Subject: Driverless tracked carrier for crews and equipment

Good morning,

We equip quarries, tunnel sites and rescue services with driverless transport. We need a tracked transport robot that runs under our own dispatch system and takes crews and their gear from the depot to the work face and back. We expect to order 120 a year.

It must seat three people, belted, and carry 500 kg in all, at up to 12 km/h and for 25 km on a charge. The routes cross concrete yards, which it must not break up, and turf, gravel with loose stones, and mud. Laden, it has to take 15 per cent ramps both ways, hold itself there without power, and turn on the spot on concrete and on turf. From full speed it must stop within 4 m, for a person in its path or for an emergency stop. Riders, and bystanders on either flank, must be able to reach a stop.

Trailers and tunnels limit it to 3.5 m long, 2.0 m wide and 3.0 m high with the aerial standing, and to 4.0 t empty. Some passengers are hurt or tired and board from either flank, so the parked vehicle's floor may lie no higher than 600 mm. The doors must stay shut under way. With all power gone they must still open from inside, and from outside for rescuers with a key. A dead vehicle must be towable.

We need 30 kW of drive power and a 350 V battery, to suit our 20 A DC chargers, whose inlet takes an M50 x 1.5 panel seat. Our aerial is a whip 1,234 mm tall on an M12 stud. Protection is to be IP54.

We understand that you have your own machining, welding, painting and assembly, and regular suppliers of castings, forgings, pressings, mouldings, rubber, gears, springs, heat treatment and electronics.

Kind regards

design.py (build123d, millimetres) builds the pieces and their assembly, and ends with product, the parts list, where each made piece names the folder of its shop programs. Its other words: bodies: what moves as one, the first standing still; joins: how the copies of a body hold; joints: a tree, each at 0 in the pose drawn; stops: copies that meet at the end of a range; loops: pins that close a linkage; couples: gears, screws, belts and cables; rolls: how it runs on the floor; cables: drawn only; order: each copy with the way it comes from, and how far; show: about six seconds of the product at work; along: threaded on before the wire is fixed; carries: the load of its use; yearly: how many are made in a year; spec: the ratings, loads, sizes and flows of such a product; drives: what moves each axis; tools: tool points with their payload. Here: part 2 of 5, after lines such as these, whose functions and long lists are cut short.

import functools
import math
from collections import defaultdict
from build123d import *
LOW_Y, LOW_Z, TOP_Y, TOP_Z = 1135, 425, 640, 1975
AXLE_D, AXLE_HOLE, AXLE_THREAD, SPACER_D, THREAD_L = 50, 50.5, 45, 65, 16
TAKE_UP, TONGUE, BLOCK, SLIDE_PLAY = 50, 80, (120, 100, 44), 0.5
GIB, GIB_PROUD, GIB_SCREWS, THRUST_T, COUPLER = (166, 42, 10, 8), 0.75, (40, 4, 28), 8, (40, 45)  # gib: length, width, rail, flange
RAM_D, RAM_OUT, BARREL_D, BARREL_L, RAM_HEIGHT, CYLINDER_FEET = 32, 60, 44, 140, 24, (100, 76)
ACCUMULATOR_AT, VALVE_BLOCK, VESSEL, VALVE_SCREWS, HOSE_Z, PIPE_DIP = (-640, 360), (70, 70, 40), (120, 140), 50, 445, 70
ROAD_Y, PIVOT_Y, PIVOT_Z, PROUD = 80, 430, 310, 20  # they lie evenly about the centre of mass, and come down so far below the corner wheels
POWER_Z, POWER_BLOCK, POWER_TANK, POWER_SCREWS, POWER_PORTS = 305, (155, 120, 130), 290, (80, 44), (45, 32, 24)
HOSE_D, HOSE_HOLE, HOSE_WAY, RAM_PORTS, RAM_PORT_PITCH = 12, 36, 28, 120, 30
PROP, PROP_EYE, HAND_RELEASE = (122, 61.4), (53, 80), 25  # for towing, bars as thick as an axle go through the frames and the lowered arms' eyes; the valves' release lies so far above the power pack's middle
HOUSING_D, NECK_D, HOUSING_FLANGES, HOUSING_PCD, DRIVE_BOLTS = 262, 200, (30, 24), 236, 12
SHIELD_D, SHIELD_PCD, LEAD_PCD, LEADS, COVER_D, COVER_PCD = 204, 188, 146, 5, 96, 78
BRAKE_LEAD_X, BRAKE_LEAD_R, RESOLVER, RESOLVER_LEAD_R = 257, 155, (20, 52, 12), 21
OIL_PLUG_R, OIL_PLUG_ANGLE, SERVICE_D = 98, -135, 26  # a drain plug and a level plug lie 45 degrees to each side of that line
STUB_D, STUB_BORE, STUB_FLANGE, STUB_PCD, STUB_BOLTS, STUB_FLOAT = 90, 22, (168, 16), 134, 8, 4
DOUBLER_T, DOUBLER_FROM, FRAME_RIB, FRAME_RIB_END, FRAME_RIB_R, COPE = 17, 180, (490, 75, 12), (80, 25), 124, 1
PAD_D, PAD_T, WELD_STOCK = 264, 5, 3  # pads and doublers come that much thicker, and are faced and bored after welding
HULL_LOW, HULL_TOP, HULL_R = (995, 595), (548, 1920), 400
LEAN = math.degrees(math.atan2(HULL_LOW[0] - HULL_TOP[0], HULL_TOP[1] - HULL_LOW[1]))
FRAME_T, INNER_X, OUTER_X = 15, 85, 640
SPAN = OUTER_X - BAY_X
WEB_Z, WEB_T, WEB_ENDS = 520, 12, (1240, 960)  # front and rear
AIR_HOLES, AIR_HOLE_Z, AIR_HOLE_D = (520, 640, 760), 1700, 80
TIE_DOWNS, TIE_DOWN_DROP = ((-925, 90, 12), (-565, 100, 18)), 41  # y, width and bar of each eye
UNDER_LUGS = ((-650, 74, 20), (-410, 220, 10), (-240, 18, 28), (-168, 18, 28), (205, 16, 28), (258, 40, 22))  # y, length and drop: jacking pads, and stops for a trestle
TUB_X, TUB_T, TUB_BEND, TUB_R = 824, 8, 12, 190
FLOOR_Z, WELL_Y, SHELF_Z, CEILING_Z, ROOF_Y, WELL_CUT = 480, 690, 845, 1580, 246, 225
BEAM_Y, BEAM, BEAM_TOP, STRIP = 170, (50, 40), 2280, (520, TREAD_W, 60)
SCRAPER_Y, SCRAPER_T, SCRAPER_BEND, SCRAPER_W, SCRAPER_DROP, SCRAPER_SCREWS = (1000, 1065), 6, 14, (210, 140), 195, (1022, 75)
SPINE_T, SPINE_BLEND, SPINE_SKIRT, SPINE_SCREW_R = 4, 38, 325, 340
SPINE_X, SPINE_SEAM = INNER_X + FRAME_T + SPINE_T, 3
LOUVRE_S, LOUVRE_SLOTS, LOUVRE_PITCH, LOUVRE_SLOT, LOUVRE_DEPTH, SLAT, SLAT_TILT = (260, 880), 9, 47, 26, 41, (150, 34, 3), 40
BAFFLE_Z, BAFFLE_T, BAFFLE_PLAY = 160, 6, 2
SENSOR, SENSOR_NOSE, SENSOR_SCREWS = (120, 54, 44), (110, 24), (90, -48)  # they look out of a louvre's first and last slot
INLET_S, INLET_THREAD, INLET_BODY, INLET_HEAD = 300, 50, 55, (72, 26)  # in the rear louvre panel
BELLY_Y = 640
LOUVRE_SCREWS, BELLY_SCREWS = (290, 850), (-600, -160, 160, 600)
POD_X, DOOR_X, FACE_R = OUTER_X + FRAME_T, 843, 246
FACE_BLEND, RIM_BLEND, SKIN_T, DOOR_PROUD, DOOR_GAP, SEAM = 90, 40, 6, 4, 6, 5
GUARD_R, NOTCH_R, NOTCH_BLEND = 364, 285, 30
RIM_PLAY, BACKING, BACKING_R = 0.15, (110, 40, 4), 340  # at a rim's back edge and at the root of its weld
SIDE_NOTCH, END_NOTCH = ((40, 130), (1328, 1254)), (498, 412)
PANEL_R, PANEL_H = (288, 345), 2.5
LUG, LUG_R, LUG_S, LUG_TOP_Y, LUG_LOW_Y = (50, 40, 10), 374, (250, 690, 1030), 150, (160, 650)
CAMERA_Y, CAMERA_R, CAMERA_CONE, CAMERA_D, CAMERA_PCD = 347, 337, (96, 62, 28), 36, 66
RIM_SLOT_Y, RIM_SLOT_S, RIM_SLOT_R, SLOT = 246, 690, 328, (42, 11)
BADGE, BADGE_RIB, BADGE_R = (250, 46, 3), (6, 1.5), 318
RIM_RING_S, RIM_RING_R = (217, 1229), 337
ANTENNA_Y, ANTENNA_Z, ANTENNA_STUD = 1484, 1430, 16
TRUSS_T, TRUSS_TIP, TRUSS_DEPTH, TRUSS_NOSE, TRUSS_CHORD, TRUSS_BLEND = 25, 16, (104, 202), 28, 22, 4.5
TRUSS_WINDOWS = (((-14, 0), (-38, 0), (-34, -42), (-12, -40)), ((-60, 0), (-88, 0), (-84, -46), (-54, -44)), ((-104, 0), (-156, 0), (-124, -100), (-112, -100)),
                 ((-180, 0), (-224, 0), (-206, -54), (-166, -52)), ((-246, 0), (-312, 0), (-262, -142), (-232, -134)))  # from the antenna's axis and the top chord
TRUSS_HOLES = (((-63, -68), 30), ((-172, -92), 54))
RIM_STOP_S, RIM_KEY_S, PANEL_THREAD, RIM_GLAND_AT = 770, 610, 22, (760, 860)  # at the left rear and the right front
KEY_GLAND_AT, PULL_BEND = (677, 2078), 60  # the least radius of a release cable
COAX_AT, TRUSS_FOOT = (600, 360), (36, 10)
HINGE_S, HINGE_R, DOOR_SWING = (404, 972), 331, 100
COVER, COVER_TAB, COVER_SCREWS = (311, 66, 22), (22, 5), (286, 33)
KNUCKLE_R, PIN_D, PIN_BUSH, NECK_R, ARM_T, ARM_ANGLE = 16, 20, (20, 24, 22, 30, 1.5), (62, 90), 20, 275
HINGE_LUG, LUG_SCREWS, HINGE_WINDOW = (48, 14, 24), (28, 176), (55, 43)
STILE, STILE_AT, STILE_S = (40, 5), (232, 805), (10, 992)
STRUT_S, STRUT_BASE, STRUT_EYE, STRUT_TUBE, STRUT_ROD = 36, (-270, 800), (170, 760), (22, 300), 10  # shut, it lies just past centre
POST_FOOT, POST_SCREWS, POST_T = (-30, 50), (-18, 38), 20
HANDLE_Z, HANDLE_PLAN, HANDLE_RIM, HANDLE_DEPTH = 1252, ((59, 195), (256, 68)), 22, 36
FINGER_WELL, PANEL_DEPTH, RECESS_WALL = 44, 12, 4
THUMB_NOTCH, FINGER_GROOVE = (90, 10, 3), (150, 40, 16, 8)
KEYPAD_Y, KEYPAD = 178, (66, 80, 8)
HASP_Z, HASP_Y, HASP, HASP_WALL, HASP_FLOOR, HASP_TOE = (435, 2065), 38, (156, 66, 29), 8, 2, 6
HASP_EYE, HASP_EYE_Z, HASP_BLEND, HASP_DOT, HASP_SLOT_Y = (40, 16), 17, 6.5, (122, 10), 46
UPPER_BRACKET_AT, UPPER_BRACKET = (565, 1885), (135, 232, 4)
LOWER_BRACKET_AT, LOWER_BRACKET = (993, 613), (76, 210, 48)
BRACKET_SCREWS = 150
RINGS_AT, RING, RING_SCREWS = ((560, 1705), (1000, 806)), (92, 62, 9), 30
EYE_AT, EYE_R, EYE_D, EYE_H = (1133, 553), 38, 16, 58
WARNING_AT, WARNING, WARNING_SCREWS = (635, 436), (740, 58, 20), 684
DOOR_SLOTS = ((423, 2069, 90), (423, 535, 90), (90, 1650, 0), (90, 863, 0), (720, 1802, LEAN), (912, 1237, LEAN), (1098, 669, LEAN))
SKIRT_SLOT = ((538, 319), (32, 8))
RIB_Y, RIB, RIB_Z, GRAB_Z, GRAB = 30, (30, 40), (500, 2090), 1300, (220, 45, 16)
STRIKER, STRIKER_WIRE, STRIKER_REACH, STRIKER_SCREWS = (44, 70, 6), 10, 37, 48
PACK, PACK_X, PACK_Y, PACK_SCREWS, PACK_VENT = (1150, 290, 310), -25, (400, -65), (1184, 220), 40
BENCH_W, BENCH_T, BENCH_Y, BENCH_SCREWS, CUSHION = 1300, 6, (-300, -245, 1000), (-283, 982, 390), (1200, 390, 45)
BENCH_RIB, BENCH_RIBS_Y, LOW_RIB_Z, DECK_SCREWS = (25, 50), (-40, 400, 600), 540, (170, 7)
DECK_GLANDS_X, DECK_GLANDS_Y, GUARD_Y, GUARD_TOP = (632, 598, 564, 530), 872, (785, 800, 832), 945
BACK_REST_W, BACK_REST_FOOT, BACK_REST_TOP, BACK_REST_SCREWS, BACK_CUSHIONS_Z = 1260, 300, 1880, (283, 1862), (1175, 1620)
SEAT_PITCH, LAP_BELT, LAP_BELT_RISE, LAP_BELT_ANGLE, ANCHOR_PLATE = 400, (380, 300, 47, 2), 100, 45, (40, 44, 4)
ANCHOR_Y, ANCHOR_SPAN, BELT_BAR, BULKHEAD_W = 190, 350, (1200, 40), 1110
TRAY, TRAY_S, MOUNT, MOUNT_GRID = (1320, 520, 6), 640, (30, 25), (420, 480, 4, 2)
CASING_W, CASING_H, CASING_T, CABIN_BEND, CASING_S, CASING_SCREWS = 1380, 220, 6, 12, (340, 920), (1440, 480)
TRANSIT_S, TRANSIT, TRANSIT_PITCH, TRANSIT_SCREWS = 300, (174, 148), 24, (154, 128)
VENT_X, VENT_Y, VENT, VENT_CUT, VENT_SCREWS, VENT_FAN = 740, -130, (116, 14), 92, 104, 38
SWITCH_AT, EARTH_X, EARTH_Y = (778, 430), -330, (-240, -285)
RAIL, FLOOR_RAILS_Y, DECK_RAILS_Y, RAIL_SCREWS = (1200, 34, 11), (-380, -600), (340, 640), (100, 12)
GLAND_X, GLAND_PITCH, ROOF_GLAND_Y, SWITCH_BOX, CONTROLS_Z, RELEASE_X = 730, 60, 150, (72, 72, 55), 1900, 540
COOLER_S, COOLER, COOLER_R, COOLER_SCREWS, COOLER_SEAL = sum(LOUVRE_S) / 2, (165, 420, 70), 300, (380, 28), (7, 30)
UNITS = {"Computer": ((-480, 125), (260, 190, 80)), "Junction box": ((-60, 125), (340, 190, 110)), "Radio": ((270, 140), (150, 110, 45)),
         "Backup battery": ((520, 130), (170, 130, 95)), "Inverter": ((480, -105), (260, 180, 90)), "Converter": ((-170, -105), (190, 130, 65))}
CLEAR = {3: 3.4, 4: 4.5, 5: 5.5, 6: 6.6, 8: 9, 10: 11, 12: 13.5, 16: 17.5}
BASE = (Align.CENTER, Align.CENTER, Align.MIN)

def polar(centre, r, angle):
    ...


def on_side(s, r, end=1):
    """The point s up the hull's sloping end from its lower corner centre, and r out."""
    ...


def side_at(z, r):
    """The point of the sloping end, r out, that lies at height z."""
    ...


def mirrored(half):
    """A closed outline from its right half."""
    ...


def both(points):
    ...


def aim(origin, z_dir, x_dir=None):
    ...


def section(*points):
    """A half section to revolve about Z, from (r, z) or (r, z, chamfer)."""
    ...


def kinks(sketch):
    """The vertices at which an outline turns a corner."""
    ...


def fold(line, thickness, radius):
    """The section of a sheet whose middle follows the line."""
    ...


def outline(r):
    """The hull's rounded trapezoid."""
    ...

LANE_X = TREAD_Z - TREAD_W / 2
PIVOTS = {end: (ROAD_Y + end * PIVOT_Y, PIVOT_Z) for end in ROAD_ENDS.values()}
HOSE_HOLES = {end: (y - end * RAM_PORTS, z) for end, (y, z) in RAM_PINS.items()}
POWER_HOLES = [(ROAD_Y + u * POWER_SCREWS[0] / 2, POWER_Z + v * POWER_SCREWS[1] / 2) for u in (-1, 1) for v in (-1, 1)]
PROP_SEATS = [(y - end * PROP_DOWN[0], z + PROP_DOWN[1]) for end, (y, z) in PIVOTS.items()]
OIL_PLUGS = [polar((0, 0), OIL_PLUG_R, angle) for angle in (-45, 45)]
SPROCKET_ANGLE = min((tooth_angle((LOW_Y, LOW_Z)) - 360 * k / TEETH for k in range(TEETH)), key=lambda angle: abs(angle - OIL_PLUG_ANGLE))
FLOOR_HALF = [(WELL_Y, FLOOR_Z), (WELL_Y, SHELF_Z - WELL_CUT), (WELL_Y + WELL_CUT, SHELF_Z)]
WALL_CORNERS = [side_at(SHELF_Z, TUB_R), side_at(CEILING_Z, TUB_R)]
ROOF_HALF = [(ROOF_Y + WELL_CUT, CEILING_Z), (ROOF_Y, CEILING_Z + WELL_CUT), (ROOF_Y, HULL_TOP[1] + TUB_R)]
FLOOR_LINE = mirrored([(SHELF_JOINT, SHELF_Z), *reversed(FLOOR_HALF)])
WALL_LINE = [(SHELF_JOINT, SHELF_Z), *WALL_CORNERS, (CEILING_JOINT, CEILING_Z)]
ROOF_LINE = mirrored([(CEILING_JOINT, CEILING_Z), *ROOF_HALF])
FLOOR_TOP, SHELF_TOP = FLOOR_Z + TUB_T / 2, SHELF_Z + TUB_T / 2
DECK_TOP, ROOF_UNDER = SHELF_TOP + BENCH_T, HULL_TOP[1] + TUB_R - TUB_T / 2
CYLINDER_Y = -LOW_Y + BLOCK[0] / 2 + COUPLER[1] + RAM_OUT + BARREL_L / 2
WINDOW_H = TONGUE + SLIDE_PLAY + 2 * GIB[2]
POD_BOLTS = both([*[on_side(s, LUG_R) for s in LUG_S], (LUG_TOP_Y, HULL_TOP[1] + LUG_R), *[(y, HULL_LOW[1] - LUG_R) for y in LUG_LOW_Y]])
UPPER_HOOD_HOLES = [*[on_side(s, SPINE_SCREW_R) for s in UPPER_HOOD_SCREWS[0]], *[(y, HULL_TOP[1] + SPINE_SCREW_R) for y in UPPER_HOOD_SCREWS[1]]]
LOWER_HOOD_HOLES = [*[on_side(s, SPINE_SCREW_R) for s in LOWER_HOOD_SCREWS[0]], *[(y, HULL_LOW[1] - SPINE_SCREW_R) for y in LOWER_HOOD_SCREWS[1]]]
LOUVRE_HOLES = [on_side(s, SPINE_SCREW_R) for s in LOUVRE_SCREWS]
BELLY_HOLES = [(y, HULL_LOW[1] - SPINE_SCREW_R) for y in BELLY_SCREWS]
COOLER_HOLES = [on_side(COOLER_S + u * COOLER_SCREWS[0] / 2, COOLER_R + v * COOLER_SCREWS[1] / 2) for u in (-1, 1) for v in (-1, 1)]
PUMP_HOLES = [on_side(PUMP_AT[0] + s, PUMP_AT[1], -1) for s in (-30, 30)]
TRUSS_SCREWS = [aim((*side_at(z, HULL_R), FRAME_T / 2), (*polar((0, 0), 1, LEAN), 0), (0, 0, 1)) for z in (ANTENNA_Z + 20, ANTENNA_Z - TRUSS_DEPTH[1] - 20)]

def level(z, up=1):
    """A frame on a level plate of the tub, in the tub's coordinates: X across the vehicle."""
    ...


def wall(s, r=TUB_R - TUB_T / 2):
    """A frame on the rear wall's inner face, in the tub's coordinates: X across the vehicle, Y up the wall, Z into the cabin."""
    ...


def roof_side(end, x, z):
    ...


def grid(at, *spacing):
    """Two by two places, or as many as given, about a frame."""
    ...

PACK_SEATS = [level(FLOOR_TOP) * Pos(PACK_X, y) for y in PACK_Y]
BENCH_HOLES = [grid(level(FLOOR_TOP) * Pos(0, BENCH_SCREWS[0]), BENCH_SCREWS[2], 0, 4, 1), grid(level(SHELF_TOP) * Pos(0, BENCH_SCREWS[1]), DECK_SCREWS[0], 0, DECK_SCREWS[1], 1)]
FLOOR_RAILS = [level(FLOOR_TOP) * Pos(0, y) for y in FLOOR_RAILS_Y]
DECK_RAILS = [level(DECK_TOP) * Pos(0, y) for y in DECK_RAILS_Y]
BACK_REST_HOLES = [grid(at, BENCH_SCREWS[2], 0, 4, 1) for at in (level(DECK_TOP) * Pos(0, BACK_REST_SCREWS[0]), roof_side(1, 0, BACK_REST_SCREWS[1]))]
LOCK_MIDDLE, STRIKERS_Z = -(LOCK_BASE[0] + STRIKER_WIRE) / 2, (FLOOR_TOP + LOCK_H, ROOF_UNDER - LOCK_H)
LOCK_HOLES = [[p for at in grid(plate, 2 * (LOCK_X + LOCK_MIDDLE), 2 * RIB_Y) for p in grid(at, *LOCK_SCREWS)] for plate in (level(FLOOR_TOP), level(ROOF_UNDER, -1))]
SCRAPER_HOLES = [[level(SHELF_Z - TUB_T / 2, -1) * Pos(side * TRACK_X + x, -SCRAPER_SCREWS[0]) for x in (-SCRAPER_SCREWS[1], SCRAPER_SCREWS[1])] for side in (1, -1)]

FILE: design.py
FLOOR_GLANDS = grid(level(FLOOR_Z - TUB_T / 2, -1) * Pos(0, GLAND_PITCH / 2 - CAMERA_Y), 2 * GLAND_X, GLAND_PITCH)
ROOF_GLANDS = [level(ROOF_UNDER + TUB_T) * Pos(*p) for p in both([(GLAND_X + k * GLAND_PITCH / 2, ROOF_GLAND_Y) for k in (-1, 1)])]
RIM_GLANDS = [wall(RIM_GLAND_AT[1], TUB_R + TUB_T / 2) * Pos(side * RIM_GLAND_AT[0], 0) * Rot(180, 0, 0) for side in (1, -1)]
KEY_GLANDS = [roof_side(end, end * KEY_GLAND_AT[0], KEY_GLAND_AT[1]) * Pos(0, 0, -TUB_T) * Rot(180, 0, 0) for end in (1, -1)]
AERIAL_GLAND = wall(RIM_SLOT_S, TUB_R + TUB_T / 2) * Pos(GLAND_X + 40, 0) * Rot(180, 0, 0)
STOP_PLACE, RELEASE_PLACES = roof_side(-1, 0, CONTROLS_Z), {side: level(ROOF_UNDER, -1) * Pos(side * RELEASE_X, 0) for side in (1, -1)}
VENTS = [level(ROOF_UNDER, -1) * Pos(side * VENT_X, -VENT_Y) for side in (1, -1)]
SWITCH_PLACE = wall(SWITCH_AT[1]) * Pos(SWITCH_AT[0], 0) * Rot(0, 0, 90)
EARTH_POINT = wall(TRAY_S) * Pos(EARTH_X, EARTH_Y[1])
POST_HOLES = both([on_side(STRUT_S - 6 - POST_T / 2, STRUT_BASE[0] + r) for r in POST_SCREWS])


def tub_plan(grow):
    """The cabin's section, grown from the middle of its plates."""
    with BuildSketch() as plan:
        Polygon(*mirrored([*FLOOR_HALF, *WALL_CORNERS, *ROOF_HALF]), align=None)
        fillet(plan.vertices(), TUB_BEND + TUB_T / 2)
        offset(amount=grow)
    return plan.sketch


def rail_holes(rails):
    return [p for at in rails for p in grid(at, RAIL_SCREWS[0], 0, RAIL_SCREWS[1], 1)]


def ears(at, box):
    """The two screws of a small box."""
    return grid(at, box[0] + 20, 0, 2, 1)


def tub_plate(line, tapped, windows=(), size=()):
    with BuildPart() as plate:
        extrude(fold(line, TUB_T, TUB_BEND), TUB_X, both=True)
        for thread, spots in tapped.items():
            with Locations(*spots):
                Hole(thread / 2, TUB_T)
        for at in windows:
            with BuildSketch(Plane(at)):
                RectangleRounded(*size, 8)
            extrude(amount=-TUB_T, mode=Mode.SUBTRACT)
    return plate.part


def make_floor_pan():
    """The packs' burst vents open through it into the spine."""
    packs, vents = [p for at in PACK_SEATS for p in grid(at, *PACK_SCREWS)], [at * Pos(-PACK_X, 0) for at in PACK_SEATS]
    return tub_plate(FLOOR_LINE, {6: BENCH_HOLES[0] + rail_holes(FLOOR_RAILS), 8: packs + LOCK_HOLES[0], 20: FLOOR_GLANDS, PACK_VENT: vents})


def make_front_wall():
    return tub_plate(WALL_LINE, {8: sum(SCRAPER_HOLES, []), 20: RIM_GLANDS})


def make_rear_wall():
    small = [*grid(wall(sum(CASING_S) / 2), *CASING_SCREWS), *grid(wall(TRANSIT_S), *TRANSIT_SCREWS), EARTH_POINT, *ears(SWITCH_PLACE, SWITCH_BOX)]
    return tub_plate(WALL_LINE, {6: small, 8: sum(SCRAPER_HOLES, grid(wall(TRAY_S), *MOUNT_GRID)), 10: BENCH_HOLES[1], 20: [AERIAL_GLAND, *RIM_GLANDS]},
                     [wall(TRANSIT_S)], (TRANSIT[0] - 39, TRANSIT[1] - 9))


def make_roof():
    controls = [p for at in (STOP_PLACE, *RELEASE_PLACES.values()) for p in ears(at, SWITCH_BOX)]
    vents = [p for at in VENTS for p in grid(at, VENT_SCREWS, VENT_SCREWS)]
    return tub_plate(ROOF_LINE, {4: vents, 6: controls + BACK_REST_HOLES[1], 8: LOCK_HOLES[1], 12: KEY_GLANDS, 20: ROOF_GLANDS}, VENTS, (VENT_CUT, VENT_CUT))


AXLE_SEATS = [*both([(TOP_Y, TOP_Z)]), *PIVOTS.values(), *PROP_SEATS]  # the last are for the towing bars


def frame_plan(r):
    """What inner and outer frames share: the tub's opening, the axle holes and the tensioner's window. The holes are opened out in line after welding."""
    with BuildSketch() as plan:
        add(outline(r))
        add(tub_plan(TUB_T / 2 + 0.1), mode=Mode.SUBTRACT)
        with Locations(*AXLE_SEATS):
            Circle(AXLE_HOLE / 2, mode=Mode.SUBTRACT)
        with Locations((-LOW_Y, LOW_Z)):
            RectangleRounded(TONGUE + 2 * TAKE_UP, WINDOW_H, 6.5, mode=Mode.SUBTRACT)
            with GridLocations(GIB_SCREWS[0], TONGUE + SLIDE_PLAY + 2 * GIB_SCREWS[2], GIB_SCREWS[1], 2):
                Circle(4, mode=Mode.SUBTRACT)
        with Locations((CYLINDER_Y, LOW_Z)), GridLocations(*CYLINDER_FEET, 2, 2):
            Circle(5, mode=Mode.SUBTRACT)
        with Locations((ROAD_Y, POWER_Z + HAND_RELEASE)):  # a long key reaches the power pack's release through these
            Circle(SERVICE_D / 2, mode=Mode.SUBTRACT)
        with Locations((ACCUMULATOR_AT[0], HOSE_Z)):
            Circle(CLEAR[10] / 2, mode=Mode.SUBTRACT)
    return plan.sketch


def make_inner_frame():
    with BuildPart() as frame:
        extrude(frame_plan(HULL_R - SPINE_BLEND), FRAME_T)
        with Locations((LOW_Y, LOW_Z)):
            Hole(SHIELD_D / 2 + WELD_STOCK)  # the drive's pilot is in its pad
            with PolarLocations(HOUSING_PCD / 2, DRIVE_BOLTS):
                Hole(CLEAR[12] / 2)
        with Locations(*both([(y, AIR_HOLE_Z) for y in AIR_HOLES])):  # the radiator's air leaves by the front ones, and the resistor's enters by the rear ones
            Hole(AIR_HOLE_D / 2)
        with Locations(*both(UPPER_HOOD_HOLES + LOWER_HOOD_HOLES + LOUVRE_HOLES), *BELLY_HOLES):
            Hole(3)
        with Locations((LOW_Y - BRAKE_LEAD_R, LOW_Z), *POWER_HOLES):
            Hole(CLEAR[10] / 2)
        with Locations(*HOSE_HOLES.values()):
            Hole(HOSE_HOLE / 2)
        with Locations(*both(COOLER_HOLES), *PUMP_HOLES):
            Hole(CLEAR[8] / 2)
    return frame.part


def make_drive_pad():
    """Gives a motor housing its pilot, and a seat that is square to the line of its stub axle."""
    with BuildPart() as pad:
        Cylinder(PAD_D / 2, PAD_T, align=BASE)
        Hole(SHIELD_D / 2)
        with PolarLocations(HOUSING_PCD / 2, DRIVE_BOLTS):
            Hole(CLEAR[12] / 2)
    return pad.part


def stub_holes(bore):
    """The stub axle's bore and threads, and the two holes through which a key reaches the hub's oil plugs."""
    with BuildSketch() as holes:
        with Locations(Location((LOW_Y, LOW_Z), SPROCKET_ANGLE)):
            Circle(bore / 2)
            with PolarLocations(STUB_PCD / 2, STUB_BOLTS, 180 / STUB_BOLTS):
                Circle(8)
            with Locations(*OIL_PLUGS):
                Circle(SERVICE_D / 2)
    return holes.sketch

def make_outer_frame():
    edge = HULL_LOW[1] - HULL_R
    with BuildPart() as frame:
        with BuildSketch():
            add(frame_plan(HULL_R))
            for y, length, drop in UNDER_LUGS:
                with Locations((y, edge)):
                    RectangleRounded(length, 2 * drop, 6)
            for y, width, bar in TIE_DOWNS:
                with Locations((y, edge)):
                    RectangleRounded(width, 2 * TIE_DOWN_DROP, bar + 8)
                with Locations((y, edge + 2)):
                    RectangleRounded(width - 2 * bar - 4, TIE_DOWN_DROP - bar + 2, 8, align=(Align.CENTER, Align.MAX), mode=Mode.SUBTRACT)
            add(stub_holes(STUB_D + 2 * WELD_STOCK), mode=Mode.SUBTRACT)  # the stub axle's pilot is in the doubler
        extrude(amount=FRAME_T)
        with Locations(*POD_BOLTS, *POST_HOLES, on_side(*COAX_AT)):  # the bolts of pod and strut posts, and the antenna's lead
            Hole(CLEAR[10] / 2)
        with Locations(*TRUSS_SCREWS):
            Hole(4, 20)
        with Locations(ACCUMULATOR_AT), GridLocations(VALVE_SCREWS, VALVE_SCREWS, 2, 2):
            Hole(4)
    return frame.part


def rib_line(corner, first, second, hand):
    """From the fold of the tub between those two directions, past the stub axle on that hand: X along the rib."""
    centre = polar(corner, (TUB_BEND + TUB_T / 2) / math.sin(math.radians(second - first) / 2), (first + second) / 2)
    angle = math.atan2(LOW_Z - centre[1], LOW_Y - centre[0]) + hand * math.asin(FRAME_RIB_R / math.dist(centre, (LOW_Y, LOW_Z)))
    return Location(centre, math.degrees(angle)) * Pos(TUB_BEND + TUB_T, 0)


RIB_LINES = {1: rib_line(WALL_CORNERS[0], 90 + LEAN, 180, 1), -1: rib_line(FLOOR_HALF[0], 90, 180, -1)}


def make_frame_doubler():
    """Gives the stub axle its pilot and seat, and spreads its moment to the two ribs beside it."""
    corners = [(RIB_LINES[hand] * Pos(run, -hand * (FRAME_RIB[2] / 2 + 0.1))).position for hand in (-1, 1) for run in (FRAME_RIB[0], DOUBLER_FROM)[::hand]]
    with BuildPart() as doubler:
        with BuildSketch():
            Polygon(*[(p.X, p.Y) for p in corners], align=None)
            add(stub_holes(STUB_D), mode=Mode.SUBTRACT)
        extrude(amount=DOUBLER_T)
    return doubler.part


def make_frame_rib():
    """Stands on an outer frame, and leads the stub axle's moment into the plane of the floor or of the rear wall; its root is coped to their fold."""
    (length, height, thick), (run, low), fold_r = FRAME_RIB, FRAME_RIB_END, TUB_BEND + TUB_T
    with BuildPart() as rib:
        with BuildSketch():
            Polygon((-COPE, 0), (length, 0), (length, low), (length - run, height), (-COPE, height), align=None)
        extrude(amount=thick)
        with Locations((-fold_r, height / 2, thick / 2)):
            Cylinder(fold_r, height, rotation=(90, 0, 0), mode=Mode.SUBTRACT)
    return rib.part


def web(end):
    """Boxes the two inner frames to the tub, so that they take a lower wheel's side thrust in shear."""
    with BuildPart() as plate:
        with BuildSketch():
            with Locations((0, WELL_Y + TUB_T / 2)):
                Rectangle(2 * INNER_X, end - WELL_Y - TUB_T / 2, align=(Align.CENTER, Align.MIN))
        extrude(amount=WEB_T)
    return plate.part


def make_front_web():
    return web(WEB_ENDS[0])


def make_rear_web():
    return web(WEB_ENDS[1])


def make_cross_beam():
    with BuildPart() as beam:
        Box(SPAN, *BEAM, align=(Align.CENTER, Align.CENTER, Align.MAX))
        with GridLocations(2 * LANE_X, 0, 2, 1):
            Hole(4, 30)
    return beam.part


def make_guide_strip():
    """Carries the top run between the upper wheels; it lies in a lane of the track, and has a ramp at each end."""
    length, width, height = STRIP
    with BuildPart() as strip:
        with BuildSketch(Plane.XZ):
            Polygon(*mirrored([(length / 2 + height / 2, 0), (length / 2 - height / 2, height)]), align=None)
        extrude(amount=width / 2, both=True)
        with Locations((0, 0, height)), GridLocations(2 * BEAM_Y, 0, 2, 1):
            CounterSinkHole(CLEAR[8] / 2, 1.12 * 8 + 3, height, 90)
    return strip.part


SCRAPER_LINE = [(SCRAPER_Y[0], -SCRAPER_T / 2), (SCRAPER_Y[1], -SCRAPER_T / 2), (SCRAPER_Y[1], -SCRAPER_DROP)]


def make_mud_scraper():
    """Reaches between the two dishes of a lower wheel."""
    with BuildPart() as scraper:
        extrude(fold(SCRAPER_LINE, SCRAPER_T, SCRAPER_BEND), SCRAPER_W[0] / 2, both=True)
        with BuildSketch(Plane((0, 0, 0), x_dir=(0, 0, -1), z_dir=(1, 0, 0))):
            Polygon(*mirrored([(SCRAPER_W[1] / 2, -SCRAPER_DROP), (SCRAPER_W[0] / 2, -50), (SCRAPER_W[0] / 2, 0)]), align=None)
        extrude(amount=2 * SCRAPER_Y[1], mode=Mode.INTERSECT)
        with Locations(level(0) * Pos(0, SCRAPER_SCREWS[0])), GridLocations(2 * SCRAPER_SCREWS[1], 0, 2, 1):
            Hole(CLEAR[8] / 2, SCRAPER_T)
    return scraper.part


@functools.cache
def spine(sink):
    with BuildPart() as body:
        extrude(outline(HULL_R - sink), SPINE_X - sink, both=True)
        fillet(body.edges().filter_by(Plane.XY), SPINE_BLEND - sink)
    return body.part


def hood(plan, holes):
    """The part of the spine's skin that lies within the plan."""
    with BuildPart() as skin:
        add(spine(0))
        add(spine(SPINE_T), mode=Mode.SUBTRACT)
        with BuildSketch():
            Polygon(*plan, align=None)
            add(outline(SPINE_SKIRT), mode=Mode.SUBTRACT)
            with Locations((LOW_Y, LOW_Z)):  # clears the drive pads and their welds
                Circle(PAD_D / 2 + 7, mode=Mode.SUBTRACT)
            with Locations((BEAM_Y, BEAM_TOP - BEAM[1] / 2)):  # clears the cross beams
                RectangleRounded(BEAM[0] + 10, BEAM[1] + 5, 3, mode=Mode.SUBTRACT)
            with Locations(*holes):
                Circle(CLEAR[6] / 2 + 0.5, mode=Mode.SUBTRACT)
        extrude(amount=2 * SPINE_X, both=True, mode=Mode.INTERSECT)
    return skin.part


def make_upper_hood():
    s, top = LOUVRE_S[1] + SPINE_SEAM, HULL_TOP[1] + 2 * HULL_R
    return hood([on_side(s, 0), on_side(s, 2 * HULL_R), (2 * HULL_TOP[0], top), (SPINE_SEAM / 2, top), (SPINE_SEAM / 2, HULL_TOP[1])], UPPER_HOOD_HOLES)


def make_lower_hood():
    s, y = LOUVRE_S[0] - SPINE_SEAM, BELLY_Y + SPINE_SEAM
    return hood([on_side(s, 0), (y, HULL_LOW[1]), (y, 0), (2 * HULL_LOW[0], 0), on_side(s, 2 * HULL_R)], LOWER_HOOD_HOLES)


CHANNEL_LINE = mirrored([(SPINE_X - SPINE_T / 2, SPINE_SKIRT - HULL_R), (SPINE_X - SPINE_T / 2, -SPINE_T / 2)])
LOUVRE_MID = sum(LOUVRE_S) / 2
SLOTS_Z = [(k - (LOUVRE_SLOTS - 1) / 2) * LOUVRE_PITCH for k in range(LOUVRE_SLOTS)]


def channel(length, screws, slots=()):
    """A straight length of the spine's skin."""
    with BuildPart() as skin:
        extrude(fold(CHANNEL_LINE, SPINE_T, SPINE_BLEND - SPINE_T), length / 2, both=True)
        with Locations(*[aim((0, SPINE_SCREW_R - HULL_R, z), (1, 0, 0)) for z in screws]):
            Hole(CLEAR[6] / 2 + 0.5)
        for z in slots:
            with Locations((0, 0, z)):
                Box(3 * SPINE_X, 2 * LOUVRE_DEPTH, LOUVRE_SLOT, mode=Mode.SUBTRACT)
    return skin.part


def make_louvre_panel():
    return channel(LOUVRE_S[1] - LOUVRE_S[0], [s - LOUVRE_MID for s in LOUVRE_SCREWS], SLOTS_Z)


INLET_SEAT = aim((0, 0, INLET_S - LOUVRE_MID), (0, 1, 0))


def make_rear_louvre_panel():
    """Carries the charge inlet."""
    with BuildPart() as panel:
        add(make_louvre_panel())
        with Locations(INLET_SEAT):
            Hole(INLET_THREAD / 2 + 0.25, SPINE_T)
    return panel.part


def make_baffle():
    """Shuts the gap between a louvre panel and the cooler behind it, and carries a sensor."""
    deep = HULL_R - COOLER_R - COOLER[2] / 2 - BAFFLE_PLAY / 2
    with BuildPart() as baffle:
        with BuildSketch():
            with Locations((0, -SPINE_T - 0.1)):
                RectangleRounded(2 * (SPINE_X - SPINE_T - 0.1), 4 * SPINE_BLEND, SPINE_BLEND - SPINE_T, align=(Align.CENTER, Align.MAX))
            Rectangle(4 * SPINE_X, 2 * (SPINE_BLEND - BAFFLE_PLAY), mode=Mode.INTERSECT)
            with Locations((0, -deep)):
                Rectangle(2 * (INNER_X - BAFFLE_PLAY), deep - SPINE_BLEND + 2 * BAFFLE_PLAY, align=(Align.CENTER, Align.MIN))
        extrude(amount=BAFFLE_T)
        with Locations((0, SENSOR_SCREWS[1])), GridLocations(SENSOR_SCREWS[0], 0, 2, 1):
            Hole(3)
    return baffle.part


def make_belly_plate():
    return channel(2 * BELLY_Y, BELLY_SCREWS)


def make_louvre_slat():
    with BuildPart() as slat:
        with BuildSketch():
            Polygon(*mirrored([(SLAT[0] / 2 - 10, 0), (SLAT[0] / 2 + 8, SLAT[1] / 2), (SLAT[0] / 2 + 8, SLAT[1])]), align=None)
        extrude(amount=SLAT[2])
    return slat.part


def make_antenna_truss():
    """Its two feet are screwed to the rear edge of the left outer frame, once the track is on."""
    tip, chord = ANTENNA_Y + TRUSS_TIP, (ANTENNA_Y, ANTENNA_Z - TRUSS_CHORD)
    with BuildPart() as truss:
        with BuildSketch() as plan:
            Polygon(side_at(ANTENNA_Z - TRUSS_DEPTH[1], HULL_R), (tip, ANTENNA_Z - TRUSS_DEPTH[0]), (tip, ANTENNA_Z), side_at(ANTENNA_Z, HULL_R), align=None)
            fillet(plan.vertices().sort_by_distance((tip, ANTENNA_Z - TRUSS_DEPTH[0]))[0], TRUSS_NOSE)
            with Locations(Location(side_at(ANTENNA_Z - TRUSS_DEPTH[1] / 2, HULL_R), LEAN)):
                Rectangle(TRUSS_FOOT[1], TRUSS_DEPTH[1] + 2 * TRUSS_FOOT[0], align=(Align.MIN, Align.CENTER))
            fillet([v for v in kinks(plan.sketch_local) if 0 <= round(ANTENNA_Z - v.Y) < TRUSS_DEPTH[1] and v.X < ANTENNA_Y], TRUSS_BLEND + 1)
        extrude(amount=TRUSS_T)
        with BuildSketch() as openings:
            with Locations(chord):
                for corners in TRUSS_WINDOWS:
                    Polygon(*corners, align=None)
            fillet(openings.vertices(), TRUSS_BLEND)
            for at, d in TRUSS_HOLES:
                with Locations(chord), Locations(at):
                    Circle(d / 2)
        extrude(amount=TRUSS_T, mode=Mode.SUBTRACT)
        with Locations(*[at * Pos(0, 0, TRUSS_FOOT[1]) for at in TRUSS_SCREWS]):
            Hole(CLEAR[8] / 2, TRUSS_FOOT[1])
        with Locations(aim((ANTENNA_Y, ANTENNA_Z, TRUSS_T / 2), (0, 1, 0))):  # for the antenna's stud
            Hole(6, ANTENNA_STUD + 4)
    return truss.part


# ---------------------------------------------------------------- pods

def slope_x(r, sink=0):
    """How far out the pod's 45 degree slope stands at r; sink lies square under the doors' skin."""
    return DOOR_X + FACE_R - r - sink * math.sqrt(2)


def on_rim(point, angle):
    """A frame on the rim's slope, where the outline's normal has that angle: X down the slope, Z out of it."""
    u, v, r = point
    out = Vector(*polar((0, 0), 1, angle), 0)
    return aim((u, v, slope_x(r, DOOR_PROUD)), out + Vector(0, 0, 1), out - Vector(0, 0, 1))


def rim_side(s, r, end):
    return on_rim((*on_side(s, r, end), r), 90 - end * (90 - LEAN))


def rim_run(y, r, up):
    return on_rim((y, (HULL_TOP if up > 0 else HULL_LOW)[1] + up * r, r), 90 * up)


CAMERA_SEATS = [rim_run(y, CAMERA_R, up) for up in (1, -1) for y in (CAMERA_Y, -CAMERA_Y)]
RIM_RINGS_AT = [rim_side(s, RIM_RING_R, end) * Rot(0, 0, 90 - 90 * end) for end in (1, -1) for s in RIM_RING_S]
HINGE_SEATS = {end: [rim_side(s, HINGE_R, end) for s in HINGE_S] for end in (1, -1)}
HINGE_X = slope_x(HINGE_R, DOOR_PROUD)


@functools.cache
def pod(sink, side_sink=0, back=POD_X):
    """The solid that lies sink under the doors' skin, and side_sink under the pod's outer wall."""
    r = HULL_R - side_sink
    shoulder = slope_x(r, sink)
    with BuildPart() as body:
        with BuildSketch(Plane.XY.offset(back)):
            add(outline(r))
        extrude(amount=DOOR_X - sink - back)
        chamfer(body.edges().group_by(Axis.Z)[-1], DOOR_X - sink - shoulder)
        fillet(body.edges().filter_by_position(Axis.Z, shoulder - 0.1, shoulder + 0.1), RIM_BLEND - side_sink)
        fillet(body.edges().group_by(Axis.Z)[-1], FACE_BLEND - sink)
    return body.part


def door_plan(grow=0):
    """Both leaves seen from the flank: wide guards at the corners, notches between them."""
    (low_out, low_in), (top_out, top_in) = SIDE_NOTCH
    far = 2 * GUARD_R - NOTCH_R
    with BuildSketch() as plan:
        add(outline(GUARD_R))
        with BuildSketch(mode=Mode.SUBTRACT):
            Polygon(on_side(2 * low_out - low_in, far), on_side(2 * top_out - top_in, far), on_side(top_in, NOTCH_R), on_side(low_in, NOTCH_R), align=None)
            mirror(about=Plane.YZ)
            for z, way in ((HULL_LOW[1], -1), (HULL_TOP[1], 1)):
                Polygon(*mirrored([(END_NOTCH[1], z + way * NOTCH_R), (2 * END_NOTCH[0] - END_NOTCH[1], z + way * far)])[::way], align=None)
        fillet(kinks(plan.sketch_local), NOTCH_BLEND)
        if grow:
            offset(amount=grow)
    return plan.sketch


CORNER_CAMERAS = {end: rim_side(RIM_SLOT_S, RIM_SLOT_R, end) for end in (1, -1)}
RIM_SLOTS = [CORNER_CAMERAS[1], *[rim_run(RIM_SLOT_Y, RIM_SLOT_R, up) for up in (1, -1)]]
SKIRT_SEAT = rim_run(*SKIRT_SLOT[0], -1) * Pos(0, 0, DOOR_PROUD) * Rot(0, 0, 90)
RIM_HOLES = {CAMERA_D + 2: CAMERA_SEATS[::2],
             HINGE_WINDOW[0]: [seat * Pos(0, k * HINGE_WINDOW[1]) for seat in HINGE_SEATS[1] for k in (-1, 0, 1)],  # for the hinges' knuckles
             CLEAR[8]: [p for seat in HINGE_SEATS[1] for p in grid(seat, *LUG_SCREWS)],  # under the hinge covers
             CLEAR[5]: [seat * p for seat in CAMERA_SEATS[::2] for p in PolarLocations(CAMERA_PCD / 2, 2, 90).local_locations],
             CLEAR[6]: [*[p for seat in RIM_RINGS_AT[:2] for p in grid(seat, RING_SCREWS, 0, 2, 1)],
                        *[p for seat in HINGE_SEATS[1] for p in grid(seat, *COVER_SCREWS[::-1])]]}


RIM_CONTROLS = [rim_side(s, HINGE_R, 1) for s in (RIM_STOP_S, RIM_KEY_S)]


@functools.cache
def rim_half():
    """Half of a pod's rim; the two are welded onto backing strips and dressed flush."""
    with BuildPart() as rim:
        add(pod(DOOR_PROUD, 0, POD_X + RIM_PLAY))
        add(pod(DOOR_PROUD + SKIN_T, SKIN_T, POD_X - 1), mode=Mode.SUBTRACT)
        extrude(door_plan(DOOR_GAP), DOOR_X, dir=(0, 0, 1), mode=Mode.SUBTRACT)
        split(bisect_by=Plane.YZ.offset(RIM_PLAY))  # the rim is pressed in two halves
        for at in RIM_SLOTS:
            with BuildSketch(Plane(at)):
                SlotOverall(*SLOT)
            extrude(amount=2 * SKIN_T, both=True, mode=Mode.SUBTRACT)
        for d, spots in RIM_HOLES.items():
            with Locations(*[p * Pos(0, 0, 1) for p in spots]):
                Hole(d / 2, SKIN_T + 2)
    return rim.part


def make_right_rim():
    with BuildPart() as rim:
        add(rim_half())
        with Locations(*[p * Pos(0, 0, 1) for p in RIM_CONTROLS]):  # for the outside stop and the key release
            Hole(PANEL_THREAD / 2 + 0.25, SKIN_T + 2)
    return rim.part


def make_left_rim():
    return mirror(rim_half(), Plane.YZ)


def make_backing_strip():
    with BuildPart() as strip:
        with BuildSketch():
            RectangleRounded(BACKING[0], BACKING[1], 4)
        extrude(amount=BACKING[2])
    return strip.part


def make_rim_lug():
    with BuildPart() as lug:
        with BuildSketch() as plan:
            Rectangle(LUG[0], LUG[1])
            fillet(plan.vertices().group_by(Axis.Y)[0], 12)
        extrude(amount=LUG[2])
        Hole(5)
    return lug.part


def guard_panels():
    """The three panels that are embossed in a leaf's corner guards."""
    inner, outer = PANEL_R
    with BuildSketch() as panels:
        Polygon(on_side(1305, inner - 10), on_side(1355, outer + 10), polar(HULL_TOP, outer + 40, 30), polar(HULL_TOP, outer + 40, 43), polar(HULL_TOP, inner - 20, 43), align=None)
        Polygon(polar(HULL_LOW, inner - 20, -10), polar(HULL_LOW, outer + 40, -10), on_side(35, outer + 10), on_side(88, inner - 10), align=None)
        Polygon((925, HULL_LOW[1] - inner + 20), (925, HULL_LOW[1] - outer - 20), polar(HULL_LOW, outer + 60, -64), polar(HULL_LOW, inner - 20, -64), align=None)
        add(outline(outer), mode=Mode.INTERSECT)
        add(outline(inner), mode=Mode.SUBTRACT)
        fillet(kinks(panels.sketch_local), 12)
    return panels.sketch


def leaf_form(sink):
    """What lies under a leaf's outer (0) or inner face, with its embossed panels."""
    body = pod(sink, sink, POD_X - sink)
    with BuildPart() as form:
        with Locations((0, 0, PANEL_H)):
            add(body)
        extrude(guard_panels(), 2 * DOOR_X, dir=(0, 0, 1), mode=Mode.INTERSECT)
        add(body)
    return form.part


def handle_plan(grow=0):
    (near, tip), (far, shoulder) = HANDLE_PLAN
    with BuildSketch() as plan:
        Polygon((near, -tip), (far, -shoulder), (far, shoulder), (near, tip), align=None)
        fillet(plan.vertices(), 40)
        if grow:
            offset(amount=grow)
    return plan.sketch


def finger_well(grow=0):
    """The deep part of a handle's recess, on the seam's side."""
    with BuildSketch() as plan:
        add(handle_plan(-HANDLE_RIM))
        Rectangle(2 * (HANDLE_PLAN[0][0] + HANDLE_RIM + FINGER_WELL), 4 * HANDLE_PLAN[0][1], mode=Mode.INTERSECT)
        fillet(kinks(plan.sketch_local), 12)
        if grow:
            offset(amount=grow)
    return plan.sketch


def leaf_openings():
    with BuildSketch() as openings:
        with Locations((0, HANDLE_Z)):
            add(handle_plan(2))
        with Locations(*[Location((y, z), angle) for y, z, angle in DOOR_SLOTS]):
            SlotOverall(*SLOT)
    return openings.sketch


LEAF_HOLES = {CLEAR[6]: [*[(y, z + v * BRACKET_SCREWS / 2) for y, z in (UPPER_BRACKET_AT, LOWER_BRACKET_AT) for v in (-1, 1)],
                         *[(y + v * RING_SCREWS / 2, z) for y, z in RINGS_AT for v in (-1, 1)]],
              CLEAR[8]: [(WARNING_AT[0] + v * WARNING_SCREWS / 2, WARNING_AT[1]) for v in (-1, 1)],
              EYE_D + 0.4: [(EYE_AT[0], EYE_AT[1] + v * EYE_R) for v in (-1, 1)]}


@functools.cache
def make_right_leaf():
    with BuildPart() as leaf:
        add(leaf_form(0))
        add(leaf_form(SKIN_T), mode=Mode.SUBTRACT)
        extrude(door_plan(), 2 * DOOR_X, dir=(0, 0, 1), mode=Mode.INTERSECT)
        split(bisect_by=Plane.YZ.offset(SEAM / 2))
        extrude(leaf_openings(), 2 * DOOR_X, dir=(0, 0, 1), mode=Mode.SUBTRACT)
        with BuildSketch(Plane(SKIRT_SEAT)):
            SlotOverall(*SKIRT_SLOT[1])
        extrude(amount=2 * SKIN_T, both=True, mode=Mode.SUBTRACT)
        for d, spots in LEAF_HOLES.items():
            with Locations(*[(*p, DOOR_X) for p in spots]):
                Hole(d / 2, SKIN_T)
    return leaf.part


def make_left_leaf():
    return mirror(make_right_leaf(), Plane.YZ)


def make_door_rib():
    """Stiffens a leaf along the seam, and carries its two strikers and its inside handle."""
    with BuildPart() as rib:
        Box(RIB[0], RIB_Z[1] - RIB_Z[0], RIB[1], align=(Align.CENTER, Align.MIN, Align.MIN))
        for z, spacing in (*[(z, STRIKER_SCREWS) for z in STRIKERS_Z], (GRAB_Z, GRAB[0])):
            with Locations(Pos(0, z - RIB_Z[0]) * Rot(180, 0, 0)), GridLocations(0, spacing, 1, 2):
                Hole(4, 22)
    return rib.part


def under_leaf():
    """The room under a leaf, in a section square to its hinge: the origin is on the hinge's axis."""
    face = DOOR_X - SKIN_T - HINGE_X
    corner = slope_x(HINGE_R, SKIN_T) - HINGE_X - face
    with BuildSketch() as room:
        Polygon((-300, face), (-300, face - 300), (corner + 300, face - 300), (corner, face), align=None)
        fillet(room.vertices().sort_by_distance((corner, face))[0], FACE_BLEND - SKIN_T)
    return room.sketch


STILE_PLACE = (STILE_AT[0] - HINGE_R, STILE_AT[1] - HINGE_X)


def make_door_stile():
    """Ties a leaf's arms to its strut lug, so that the skin carries no hinge moment."""
    with BuildPart() as stile:
        with BuildSketch():
            Circle(STILE[0] / 2)
            Circle(STILE[0] / 2 - STILE[1], mode=Mode.SUBTRACT)
        extrude(amount=STILE_S[1] - STILE_S[0])
    return stile.part


def make_hinge_arm():
    """A gooseneck that reaches round the rim's edge."""
    inner, outer = NECK_R
    with BuildPart() as arm:
        with BuildSketch():
            Circle(outer)
            Polygon((-outer, 0), (0, 0), (0, 100), (-124, 100), (-124, 60), align=None)
            with Locations(STILE_PLACE):
                Circle(STILE[0] / 2 + 10)
                Circle(STILE[0] / 2 + 0.15, mode=Mode.SUBTRACT)
            Circle(inner, mode=Mode.SUBTRACT)
            Polygon((0, 0), polar((0, 0), 200, 130), (-300, 150), (-300, -300), polar((0, 0), 300, ARM_ANGLE), align=None, mode=Mode.INTERSECT)
            add(under_leaf(), mode=Mode.INTERSECT)
            with Locations(polar((0, 0), (outer - 9) / 2, ARM_ANGLE)):
                SlotCenterToCenter(outer - 9, 17.5, rotation=ARM_ANGLE)
            Circle(KNUCKLE_R)
            Circle(PIN_D / 2 - 0.025, mode=Mode.SUBTRACT)
        extrude(amount=ARM_T)
    return arm.part


LUG_FACE = ARM_T / 2 + 0.25 + PIN_BUSH[4]


def make_hinge_pin():
    half = LUG_FACE + HINGE_LUG[2]
    with BuildPart() as pin:
        revolve(section((0, -half), (PIN_D / 2, -half, 1), (PIN_D / 2, half, 1), (0, half)), Axis.Z)
    return pin.part


def make_hinge_lug():
    """Lies under the rim, and its eye rises through it; Y is the hinge's axis."""
    width, thick, eye = HINGE_LUG
    with BuildPart() as lug:
        with Locations((0, LUG_FACE, -SKIN_T)):
            Box(width, COVER[0] / 2 - LUG_FACE, thick, align=(Align.CENTER, Align.MIN, Align.MAX))
        with BuildSketch(Plane.XZ.offset(-LUG_FACE)):
            Circle(KNUCKLE_R)
            Rectangle(2 * KNUCKLE_R, SKIN_T, align=(Align.CENTER, Align.MAX))
        extrude(amount=-eye)
        with Locations(aim((0, LUG_FACE, 0), (0, -1, 0))):
            Hole(PIN_BUSH[1] / 2, eye + 2)
        with Locations((0, COVER_SCREWS[0] / 2, -SKIN_T)), GridLocations(COVER_SCREWS[1], 0, 2, 1):
            Hole(3, thick)
        with Locations((0, LUG_SCREWS[1] / 2, -SKIN_T)), GridLocations(LUG_SCREWS[0], 0, 2, 1):
            Hole(4, thick)
    return lug.part


def make_hinge_cover():
    length, width, height = COVER
    tab, thin = COVER_TAB
    with BuildPart() as cover:
        with BuildSketch(Plane.YZ) as side:
            Polygon(*mirrored([(length / 2, 0), (length / 2, thin), (length / 2 - tab, thin), (length / 2 - tab - height + thin, height)]), align=None)
            fillet([v for v in side.vertices() if abs(v.X) < length / 2 - 1], 8.5)
        extrude(amount=width / 2, both=True)
        with BuildSketch():  # room for the knuckle
            RectangleRounded(width - 10, 200, 9)
        extrude(amount=height - 4, mode=Mode.SUBTRACT)
        with Locations((0, 0, thin)), GridLocations(*COVER_SCREWS[::-1], 2, 2):
            Hole(CLEAR[6] / 2, thin)
    return cover.part


STRUT_PIN = (STRUT_EYE[0] - HINGE_R, STRUT_EYE[1] - HINGE_X)
STRUT_L = math.dist(STRUT_EYE, STRUT_BASE)
STRUT_TILT = math.degrees(math.atan2(STRUT_EYE[1] - STRUT_BASE[1], STRUT_EYE[0] - STRUT_BASE[0]))


def make_strut_lug():
    with BuildPart() as lug:
        with BuildSketch():
            with Locations(STRUT_PIN):
                Circle(15)
                Polygon((-15, 0), (5, -14), (90, 20), (90, 90), (-15, 90), align=None)
            add(under_leaf(), mode=Mode.INTERSECT)
            with Locations(STILE_PLACE):
                Circle(STILE[0] / 2 + 0.15, mode=Mode.SUBTRACT)
        extrude(amount=LUG[2])
        with Locations(STRUT_PIN):
            Hole(4)
    return lug.part


def make_strut_post():
    """Stands on an outer frame; the origin is the strut's pin."""
    foot = POD_X - STRUT_BASE[1]
    with BuildPart() as post:
        with BuildSketch():
            Circle(15)
            Polygon((POST_FOOT[0], foot), (POST_FOOT[1], foot), (POST_FOOT[1], foot + 35), (14, 5), (-14.8, 2), (POST_FOOT[0], foot + 35), align=None)
        extrude(amount=POST_T)
        Hole(4)
        with Locations(*[aim((r, foot, POST_T / 2), (0, -1, 0)) for r in POST_SCREWS]):
            Hole(5, 22)
    return post.part


def make_handle_recess():
    """Flush with the leaf; a groove on the seam's side takes the fingers."""
    floor = -HANDLE_DEPTH
    with BuildPart() as recess:
        extrude(handle_plan(), -SKIN_T)
        with BuildSketch(Plane.XY.offset(-SKIN_T)):
            add(handle_plan(10))
        extrude(amount=-RECESS_WALL)
        extrude(handle_plan(-4), -PANEL_DEPTH - RECESS_WALL)
        extrude(finger_well(16), floor - RECESS_WALL)
        extrude(handle_plan(-HANDLE_RIM), -PANEL_DEPTH, mode=Mode.SUBTRACT)
        extrude(finger_well(), floor, mode=Mode.SUBTRACT)
        with BuildSketch(Plane.XY.offset(floor + FINGER_GROOVE[3])):
            with Locations((HANDLE_PLAN[0][0] + 30, 0)):
                SlotOverall(*FINGER_GROOVE[:2], rotation=90)
        extrude(amount=FINGER_GROOVE[2], mode=Mode.SUBTRACT)
        with BuildSketch():
            with Locations((HANDLE_PLAN[0][0], 0)):
                SlotOverall(*THUMB_NOTCH[:2], rotation=90)
        extrude(amount=-THUMB_NOTCH[2], mode=Mode.SUBTRACT)
    return recess.part


def make_keypad_recess():
    with BuildPart() as recess:
        add(make_handle_recess())
        with Locations((KEYPAD_Y, 0, -PANEL_DEPTH)):
            Hole(6, RECESS_WALL)
            with GridLocations(0, KEYPAD[1] - 20, 1, 2):
                Hole(CLEAR[4] / 2, RECESS_WALL)
    return recess.part

def hasp():
    """A framed foot whose sides rise to an upright eye beside the seam; a padlock or a seal goes through the eyes of both leaves."""
    length, width, height = HASP
    with BuildPart() as frame:
        with BuildSketch(Plane.XZ):
            Polygon((0, 0), (length, 0), (length, HASP_TOE), (HASP_WALL, height), (0, height), align=None)
        extrude(amount=width / 2, both=True)
        with BuildSketch():
            RectangleRounded(length, width, HASP_WALL, align=(Align.MIN, Align.CENTER))
        extrude(amount=height, mode=Mode.INTERSECT)
        with BuildSketch(Plane.XY.offset(HASP_FLOOR)):
            with Locations((length / 2, 0)):
                RectangleRounded(length - 2 * HASP_WALL, width - 2 * HASP_WALL, HASP_BLEND)
        extrude(amount=height, mode=Mode.SUBTRACT)
        with BuildSketch(Plane.YZ):
            with Locations((0, HASP_EYE_Z)):
                RectangleRounded(*HASP_EYE, 4.5)
        extrude(amount=HASP_WALL + 2, mode=Mode.SUBTRACT)
    return frame.part


def make_upper_hasp():
    with BuildPart() as fitting:
        add(hasp())
        with Locations((HASP_DOT[0], 0, HASP_FLOOR)):
            Hole(HASP_DOT[1] / 2, HASP_FLOOR)
    return fitting.part


def make_lower_hasp():
    with BuildPart() as fitting:
        add(hasp())
        with BuildSketch():
            with Locations((HASP_SLOT_Y, 0)):
                SlotOverall(*SLOT)
        extrude(amount=HASP_FLOOR, mode=Mode.SUBTRACT)
    return fitting.part


def make_upper_bracket(drilled=True):
    """Takes the head of a tool or stretcher, whose foot stands in the lower bracket."""
    width, height, base = UPPER_BRACKET
    with BuildPart() as bracket:
        with BuildSketch():
            RectangleRounded(width, height, 20)
        extrude(amount=base)
        for (x, y), size in (((32, 31), (24, 48, 14)), ((-32, 31), (24, 48, 14)), ((0, 9), (30, 94, 11)), ((32, -74), (22, 32, 16)), ((-32, -74), (22, 32, 16))):
            with Locations((x, y, 0)):
                Box(*size, align=BASE)
        with Locations((0, 8, base + 1)):
            Box(8, 44, 20, align=BASE, mode=Mode.SUBTRACT)
        with BuildSketch(Plane.YZ):
            Polygon((-92, 0), (-30, 0), (-30, 11), (-52, 22), (-84, 22), (-92, 15), align=None)
        extrude(amount=21, both=True)
        with BuildSketch(Plane.YZ):
            Polygon((54, 0), (96, 0), (96, 30), (90, 36), (84, 36), (68, 27), (68, 16), (54, 12), align=None)
        extrude(amount=42, both=True)
        if drilled:
            with Locations(Rot(180, 0, 0)), GridLocations(0, BRACKET_SCREWS, 1, 2):
                Hole(3, 16)
    return bracket.part


def make_lower_bracket():
    width, height, proud = LOWER_BRACKET
    with BuildPart() as bracket:
        with BuildSketch(Plane.YZ) as side:
            Polygon((-height / 2, 0), (height / 2, 0), (height / 2, proud), (-26, proud), (-height / 2, 22), align=None)
            fillet([v for v in side.vertices() if v.Y > 0], 4)
        extrude(amount=width / 2, both=True)
        with BuildSketch():
            with Locations((0, 12)):
                RectangleRounded(width - 16, 104, 9)
        extrude(amount=proud - 10, mode=Mode.SUBTRACT)
        with BuildSketch(Plane.YZ):
            with Locations((12, 22)):
                SlotOverall(84, 14)
        extrude(amount=width, both=True, mode=Mode.SUBTRACT)
        with Locations(Rot(180, 0, 0)), GridLocations(0, BRACKET_SCREWS, 1, 2):
            Hole(3, 16)
    return bracket.part


EYE_LEG = EYE_H - EYE_R - EYE_D / 2


def make_corner_eye():
    with BuildPart() as eye:
        with BuildLine(Plane.YZ):
            Line((-EYE_R, -SKIN_T), (-EYE_R, EYE_LEG))
            ThreePointArc((-EYE_R, EYE_LEG), (0, EYE_LEG + EYE_R), (EYE_R, EYE_LEG))
            Line((EYE_R, EYE_LEG), (EYE_R, -SKIN_T))
        with BuildSketch(Plane.XY.offset(-SKIN_T)):
            with Locations((0, -EYE_R)):
                Circle(EYE_D / 2)
        sweep()
    return eye.part


WARNING_END = WARNING[2] - 5


def make_warning_bar():
    length, width, height = WARNING
    with BuildPart() as bar:
        with BuildSketch(Plane.XZ):
            Polygon(*mirrored([(length / 2, 0), (length / 2, WARNING_END), (length / 2 - 50, WARNING_END), (length / 4 - 10, height)]), align=None)
        extrude(amount=width / 2, both=True)
        with Locations((0, 0, WARNING_END)), GridLocations(WARNING_SCREWS, 0, 2, 1):
            CounterBoreHole(CLEAR[8] / 2, 9, 6, WARNING_END)
    return bar.part


def make_slot_plug():
    """Closes a door slot from the inside."""
    with BuildPart() as plug:
        with BuildSketch():
            SlotOverall(SLOT[0] + 8, SLOT[1] + 8)
        extrude(amount=-2)
        with BuildSketch():
            SlotOverall(SLOT[0] - 0.1, SLOT[1] - 0.1)
        extrude(amount=SKIN_T - 1)
    return plug.part


def make_camera_pod():
    foot, top, height = CAMERA_CONE
    with BuildPart() as cone:
        revolve(section((CAMERA_D / 2 + 0.05, 0, 0.5), (foot / 2, 0), (foot / 2, 2), (top / 2, height), (CAMERA_D / 2 + 6, height),
                        (CAMERA_D / 2 - 3, height - 5), (CAMERA_D / 2 - 3, height - 8), (CAMERA_D / 2 + 0.05, height - 8)), Axis.Z)
        with Locations(Rot(180, 0, 0)), PolarLocations(CAMERA_PCD / 2, 2, 90):
            Hole(2.5, 12)
    return cone.part


def make_rim_plate():
    """A rib runs along each long edge."""
    length, width, thick = BADGE
    with BuildPart() as plate:
        with BuildSketch():
            RectangleRounded(width, length, 3)
        extrude(amount=thick)
        with BuildSketch(Plane.XY.offset(thick)):
            Rectangle(width - 2 * BADGE_RIB[0], length)
        extrude(amount=-BADGE_RIB[1], mode=Mode.SUBTRACT)
    return plate.part


# ---------------------------------------------------------------- cabin

BENCH_LINE = [(BENCH_Y[0], FLOOR_TOP + BENCH_T / 2), (BENCH_Y[1], FLOOR_TOP + BENCH_T / 2), (BENCH_Y[1], SHELF_TOP + BENCH_T / 2), (BENCH_Y[2], SHELF_TOP + BENCH_T / 2)]
BACK_REST_Y = ROOF_Y - TUB_T / 2 - BENCH_T
BACK_REST_LINE = [(BACK_REST_FOOT, DECK_TOP + BENCH_T / 2), (BACK_REST_Y + BENCH_T / 2, DECK_TOP + BENCH_T / 2), (BACK_REST_Y + BENCH_T / 2, BACK_REST_TOP)]
BENCH_RIBS = [(BENCH_Y[1] + (BENCH_T + BENCH_RIB[0]) / 2, LOW_RIB_Z), *[(y, SHELF_TOP - BENCH_RIB[1] / 2) for y in BENCH_RIBS_Y]]
LAP_BELTS = grid(level(DECK_TOP) * Pos(0, ANCHOR_Y), SEAT_PITCH, 0, 3, 1)
ANCHORS = [p for at in LAP_BELTS for p in grid(at, ANCHOR_SPAN, 0, 2, 1)]
DECK_GLANDS = [level(DECK_TOP) * Pos(x, DECK_GLANDS_Y) for x in DECK_GLANDS_X]
GUARD_LINE = [(GUARD_Y[0], DECK_TOP + BENCH_T / 2), (GUARD_Y[2], DECK_TOP + BENCH_T / 2), (GUARD_Y[2], GUARD_TOP)]
GUARD_HOLES = grid(level(DECK_TOP) * Pos(0, GUARD_Y[1]), BENCH_SCREWS[2], 0, 4, 1)
CASING_LINE = mirrored([(CASING_SCREWS[0] / 2 + 15, CASING_T / 2), (CASING_W / 2, CASING_T / 2), (CASING_W / 2, CASING_H)])
UNIT_PLACES = {name: [Pos(*p) for p in (both([at]) if name == "Inverter" else [at])] for name, (at, size) in UNITS.items()}


def unit_screws(name):
    length, width, height = UNITS[name][1]
    return length + 20, width - 30


def make_bench():
    """Boxes in both packs and their leads: a seat for three under the high roof, and behind it the cargo deck."""
    with BuildPart() as bench:
        extrude(fold(BENCH_LINE, BENCH_T, CABIN_BEND), BENCH_W / 2, both=True)
        for thread, row in zip((6, 10), BENCH_HOLES):
            with Locations(*[p * Pos(0, 0, BENCH_T) for p in row]):
                Hole(CLEAR[thread] / 2 + 0.5, BENCH_T)
        with Locations(*rail_holes(DECK_RAILS), *BACK_REST_HOLES[0], *GUARD_HOLES):
            Hole(3, BENCH_T)
        with Locations(*ANCHORS):
            Hole(CLEAR[12] / 2 + 0.5, BENCH_T)
        with Locations(*DECK_GLANDS):  # M20 x 1.5
            Hole(10, BENCH_T)
    return bench.part


def make_belt_bulkhead():
    """Welded to the floor between the packs, it takes the upward pull of the three belts, 32 kN; the deck takes their forward pull to its rear screws."""
    with BuildPart() as bulkhead:
        with BuildSketch():
            Rectangle(BULKHEAD_W, SHELF_TOP - BELT_BAR[1] - FLOOR_TOP, align=(Align.CENTER, Align.MIN))
        extrude(amount=TUB_T)
    return bulkhead.part


def make_belt_bar():
    """The bulkhead's top edge, under the deck; the anchor bolts go into it."""
    length, side = BELT_BAR
    with BuildPart() as bar:
        Box(length, side, side, align=(Align.CENTER, Align.CENTER, Align.MAX))
        with GridLocations(SEAT_PITCH, 0, 3, 1), GridLocations(ANCHOR_SPAN, 0, 2, 1):
            Hole(6, 32)
    return bar.part


def make_lead_guard():
    """Keeps the cargo off the leads between the deck and the electrics' casing."""
    with BuildPart() as guard:
        extrude(fold(GUARD_LINE, BENCH_T, CABIN_BEND), BENCH_W / 2, both=True)
        with Locations(*[p * Pos(0, 0, BENCH_T) for p in GUARD_HOLES]):
            Hole(CLEAR[6] / 2 + 0.5, BENCH_T)
    return guard.part


def make_bench_rib():
    with BuildPart() as rib:
        Box(*BENCH_RIB, BENCH_W)
        with Locations(*[aim((0, 0, end * BENCH_W / 2), (0, 0, end)) for end in (1, -1)]):
            Hole(4, 18)
    return rib.part


def make_bench_end():
    """Stands on the floor, carries the ribs and shuts the packs' plugs in."""
    front = BENCH_Y[1] - BENCH_T / 2
    with BuildPart() as end:
        with BuildSketch() as plan:
            with Locations((front, DECK_TOP)):
                Rectangle(WELL_Y + WELL_CUT - 30 - front, DECK_TOP, align=(Align.MIN, Align.MAX))
            fillet(plan.vertices().group_by(Axis.Y)[-1], CABIN_BEND + BENCH_T)
            add(tub_plan(-TUB_T / 2), mode=Mode.INTERSECT)
        extrude(amount=BENCH_T)
        with Locations(*BENCH_RIBS):
            Hole(CLEAR[8] / 2)
    return end.part
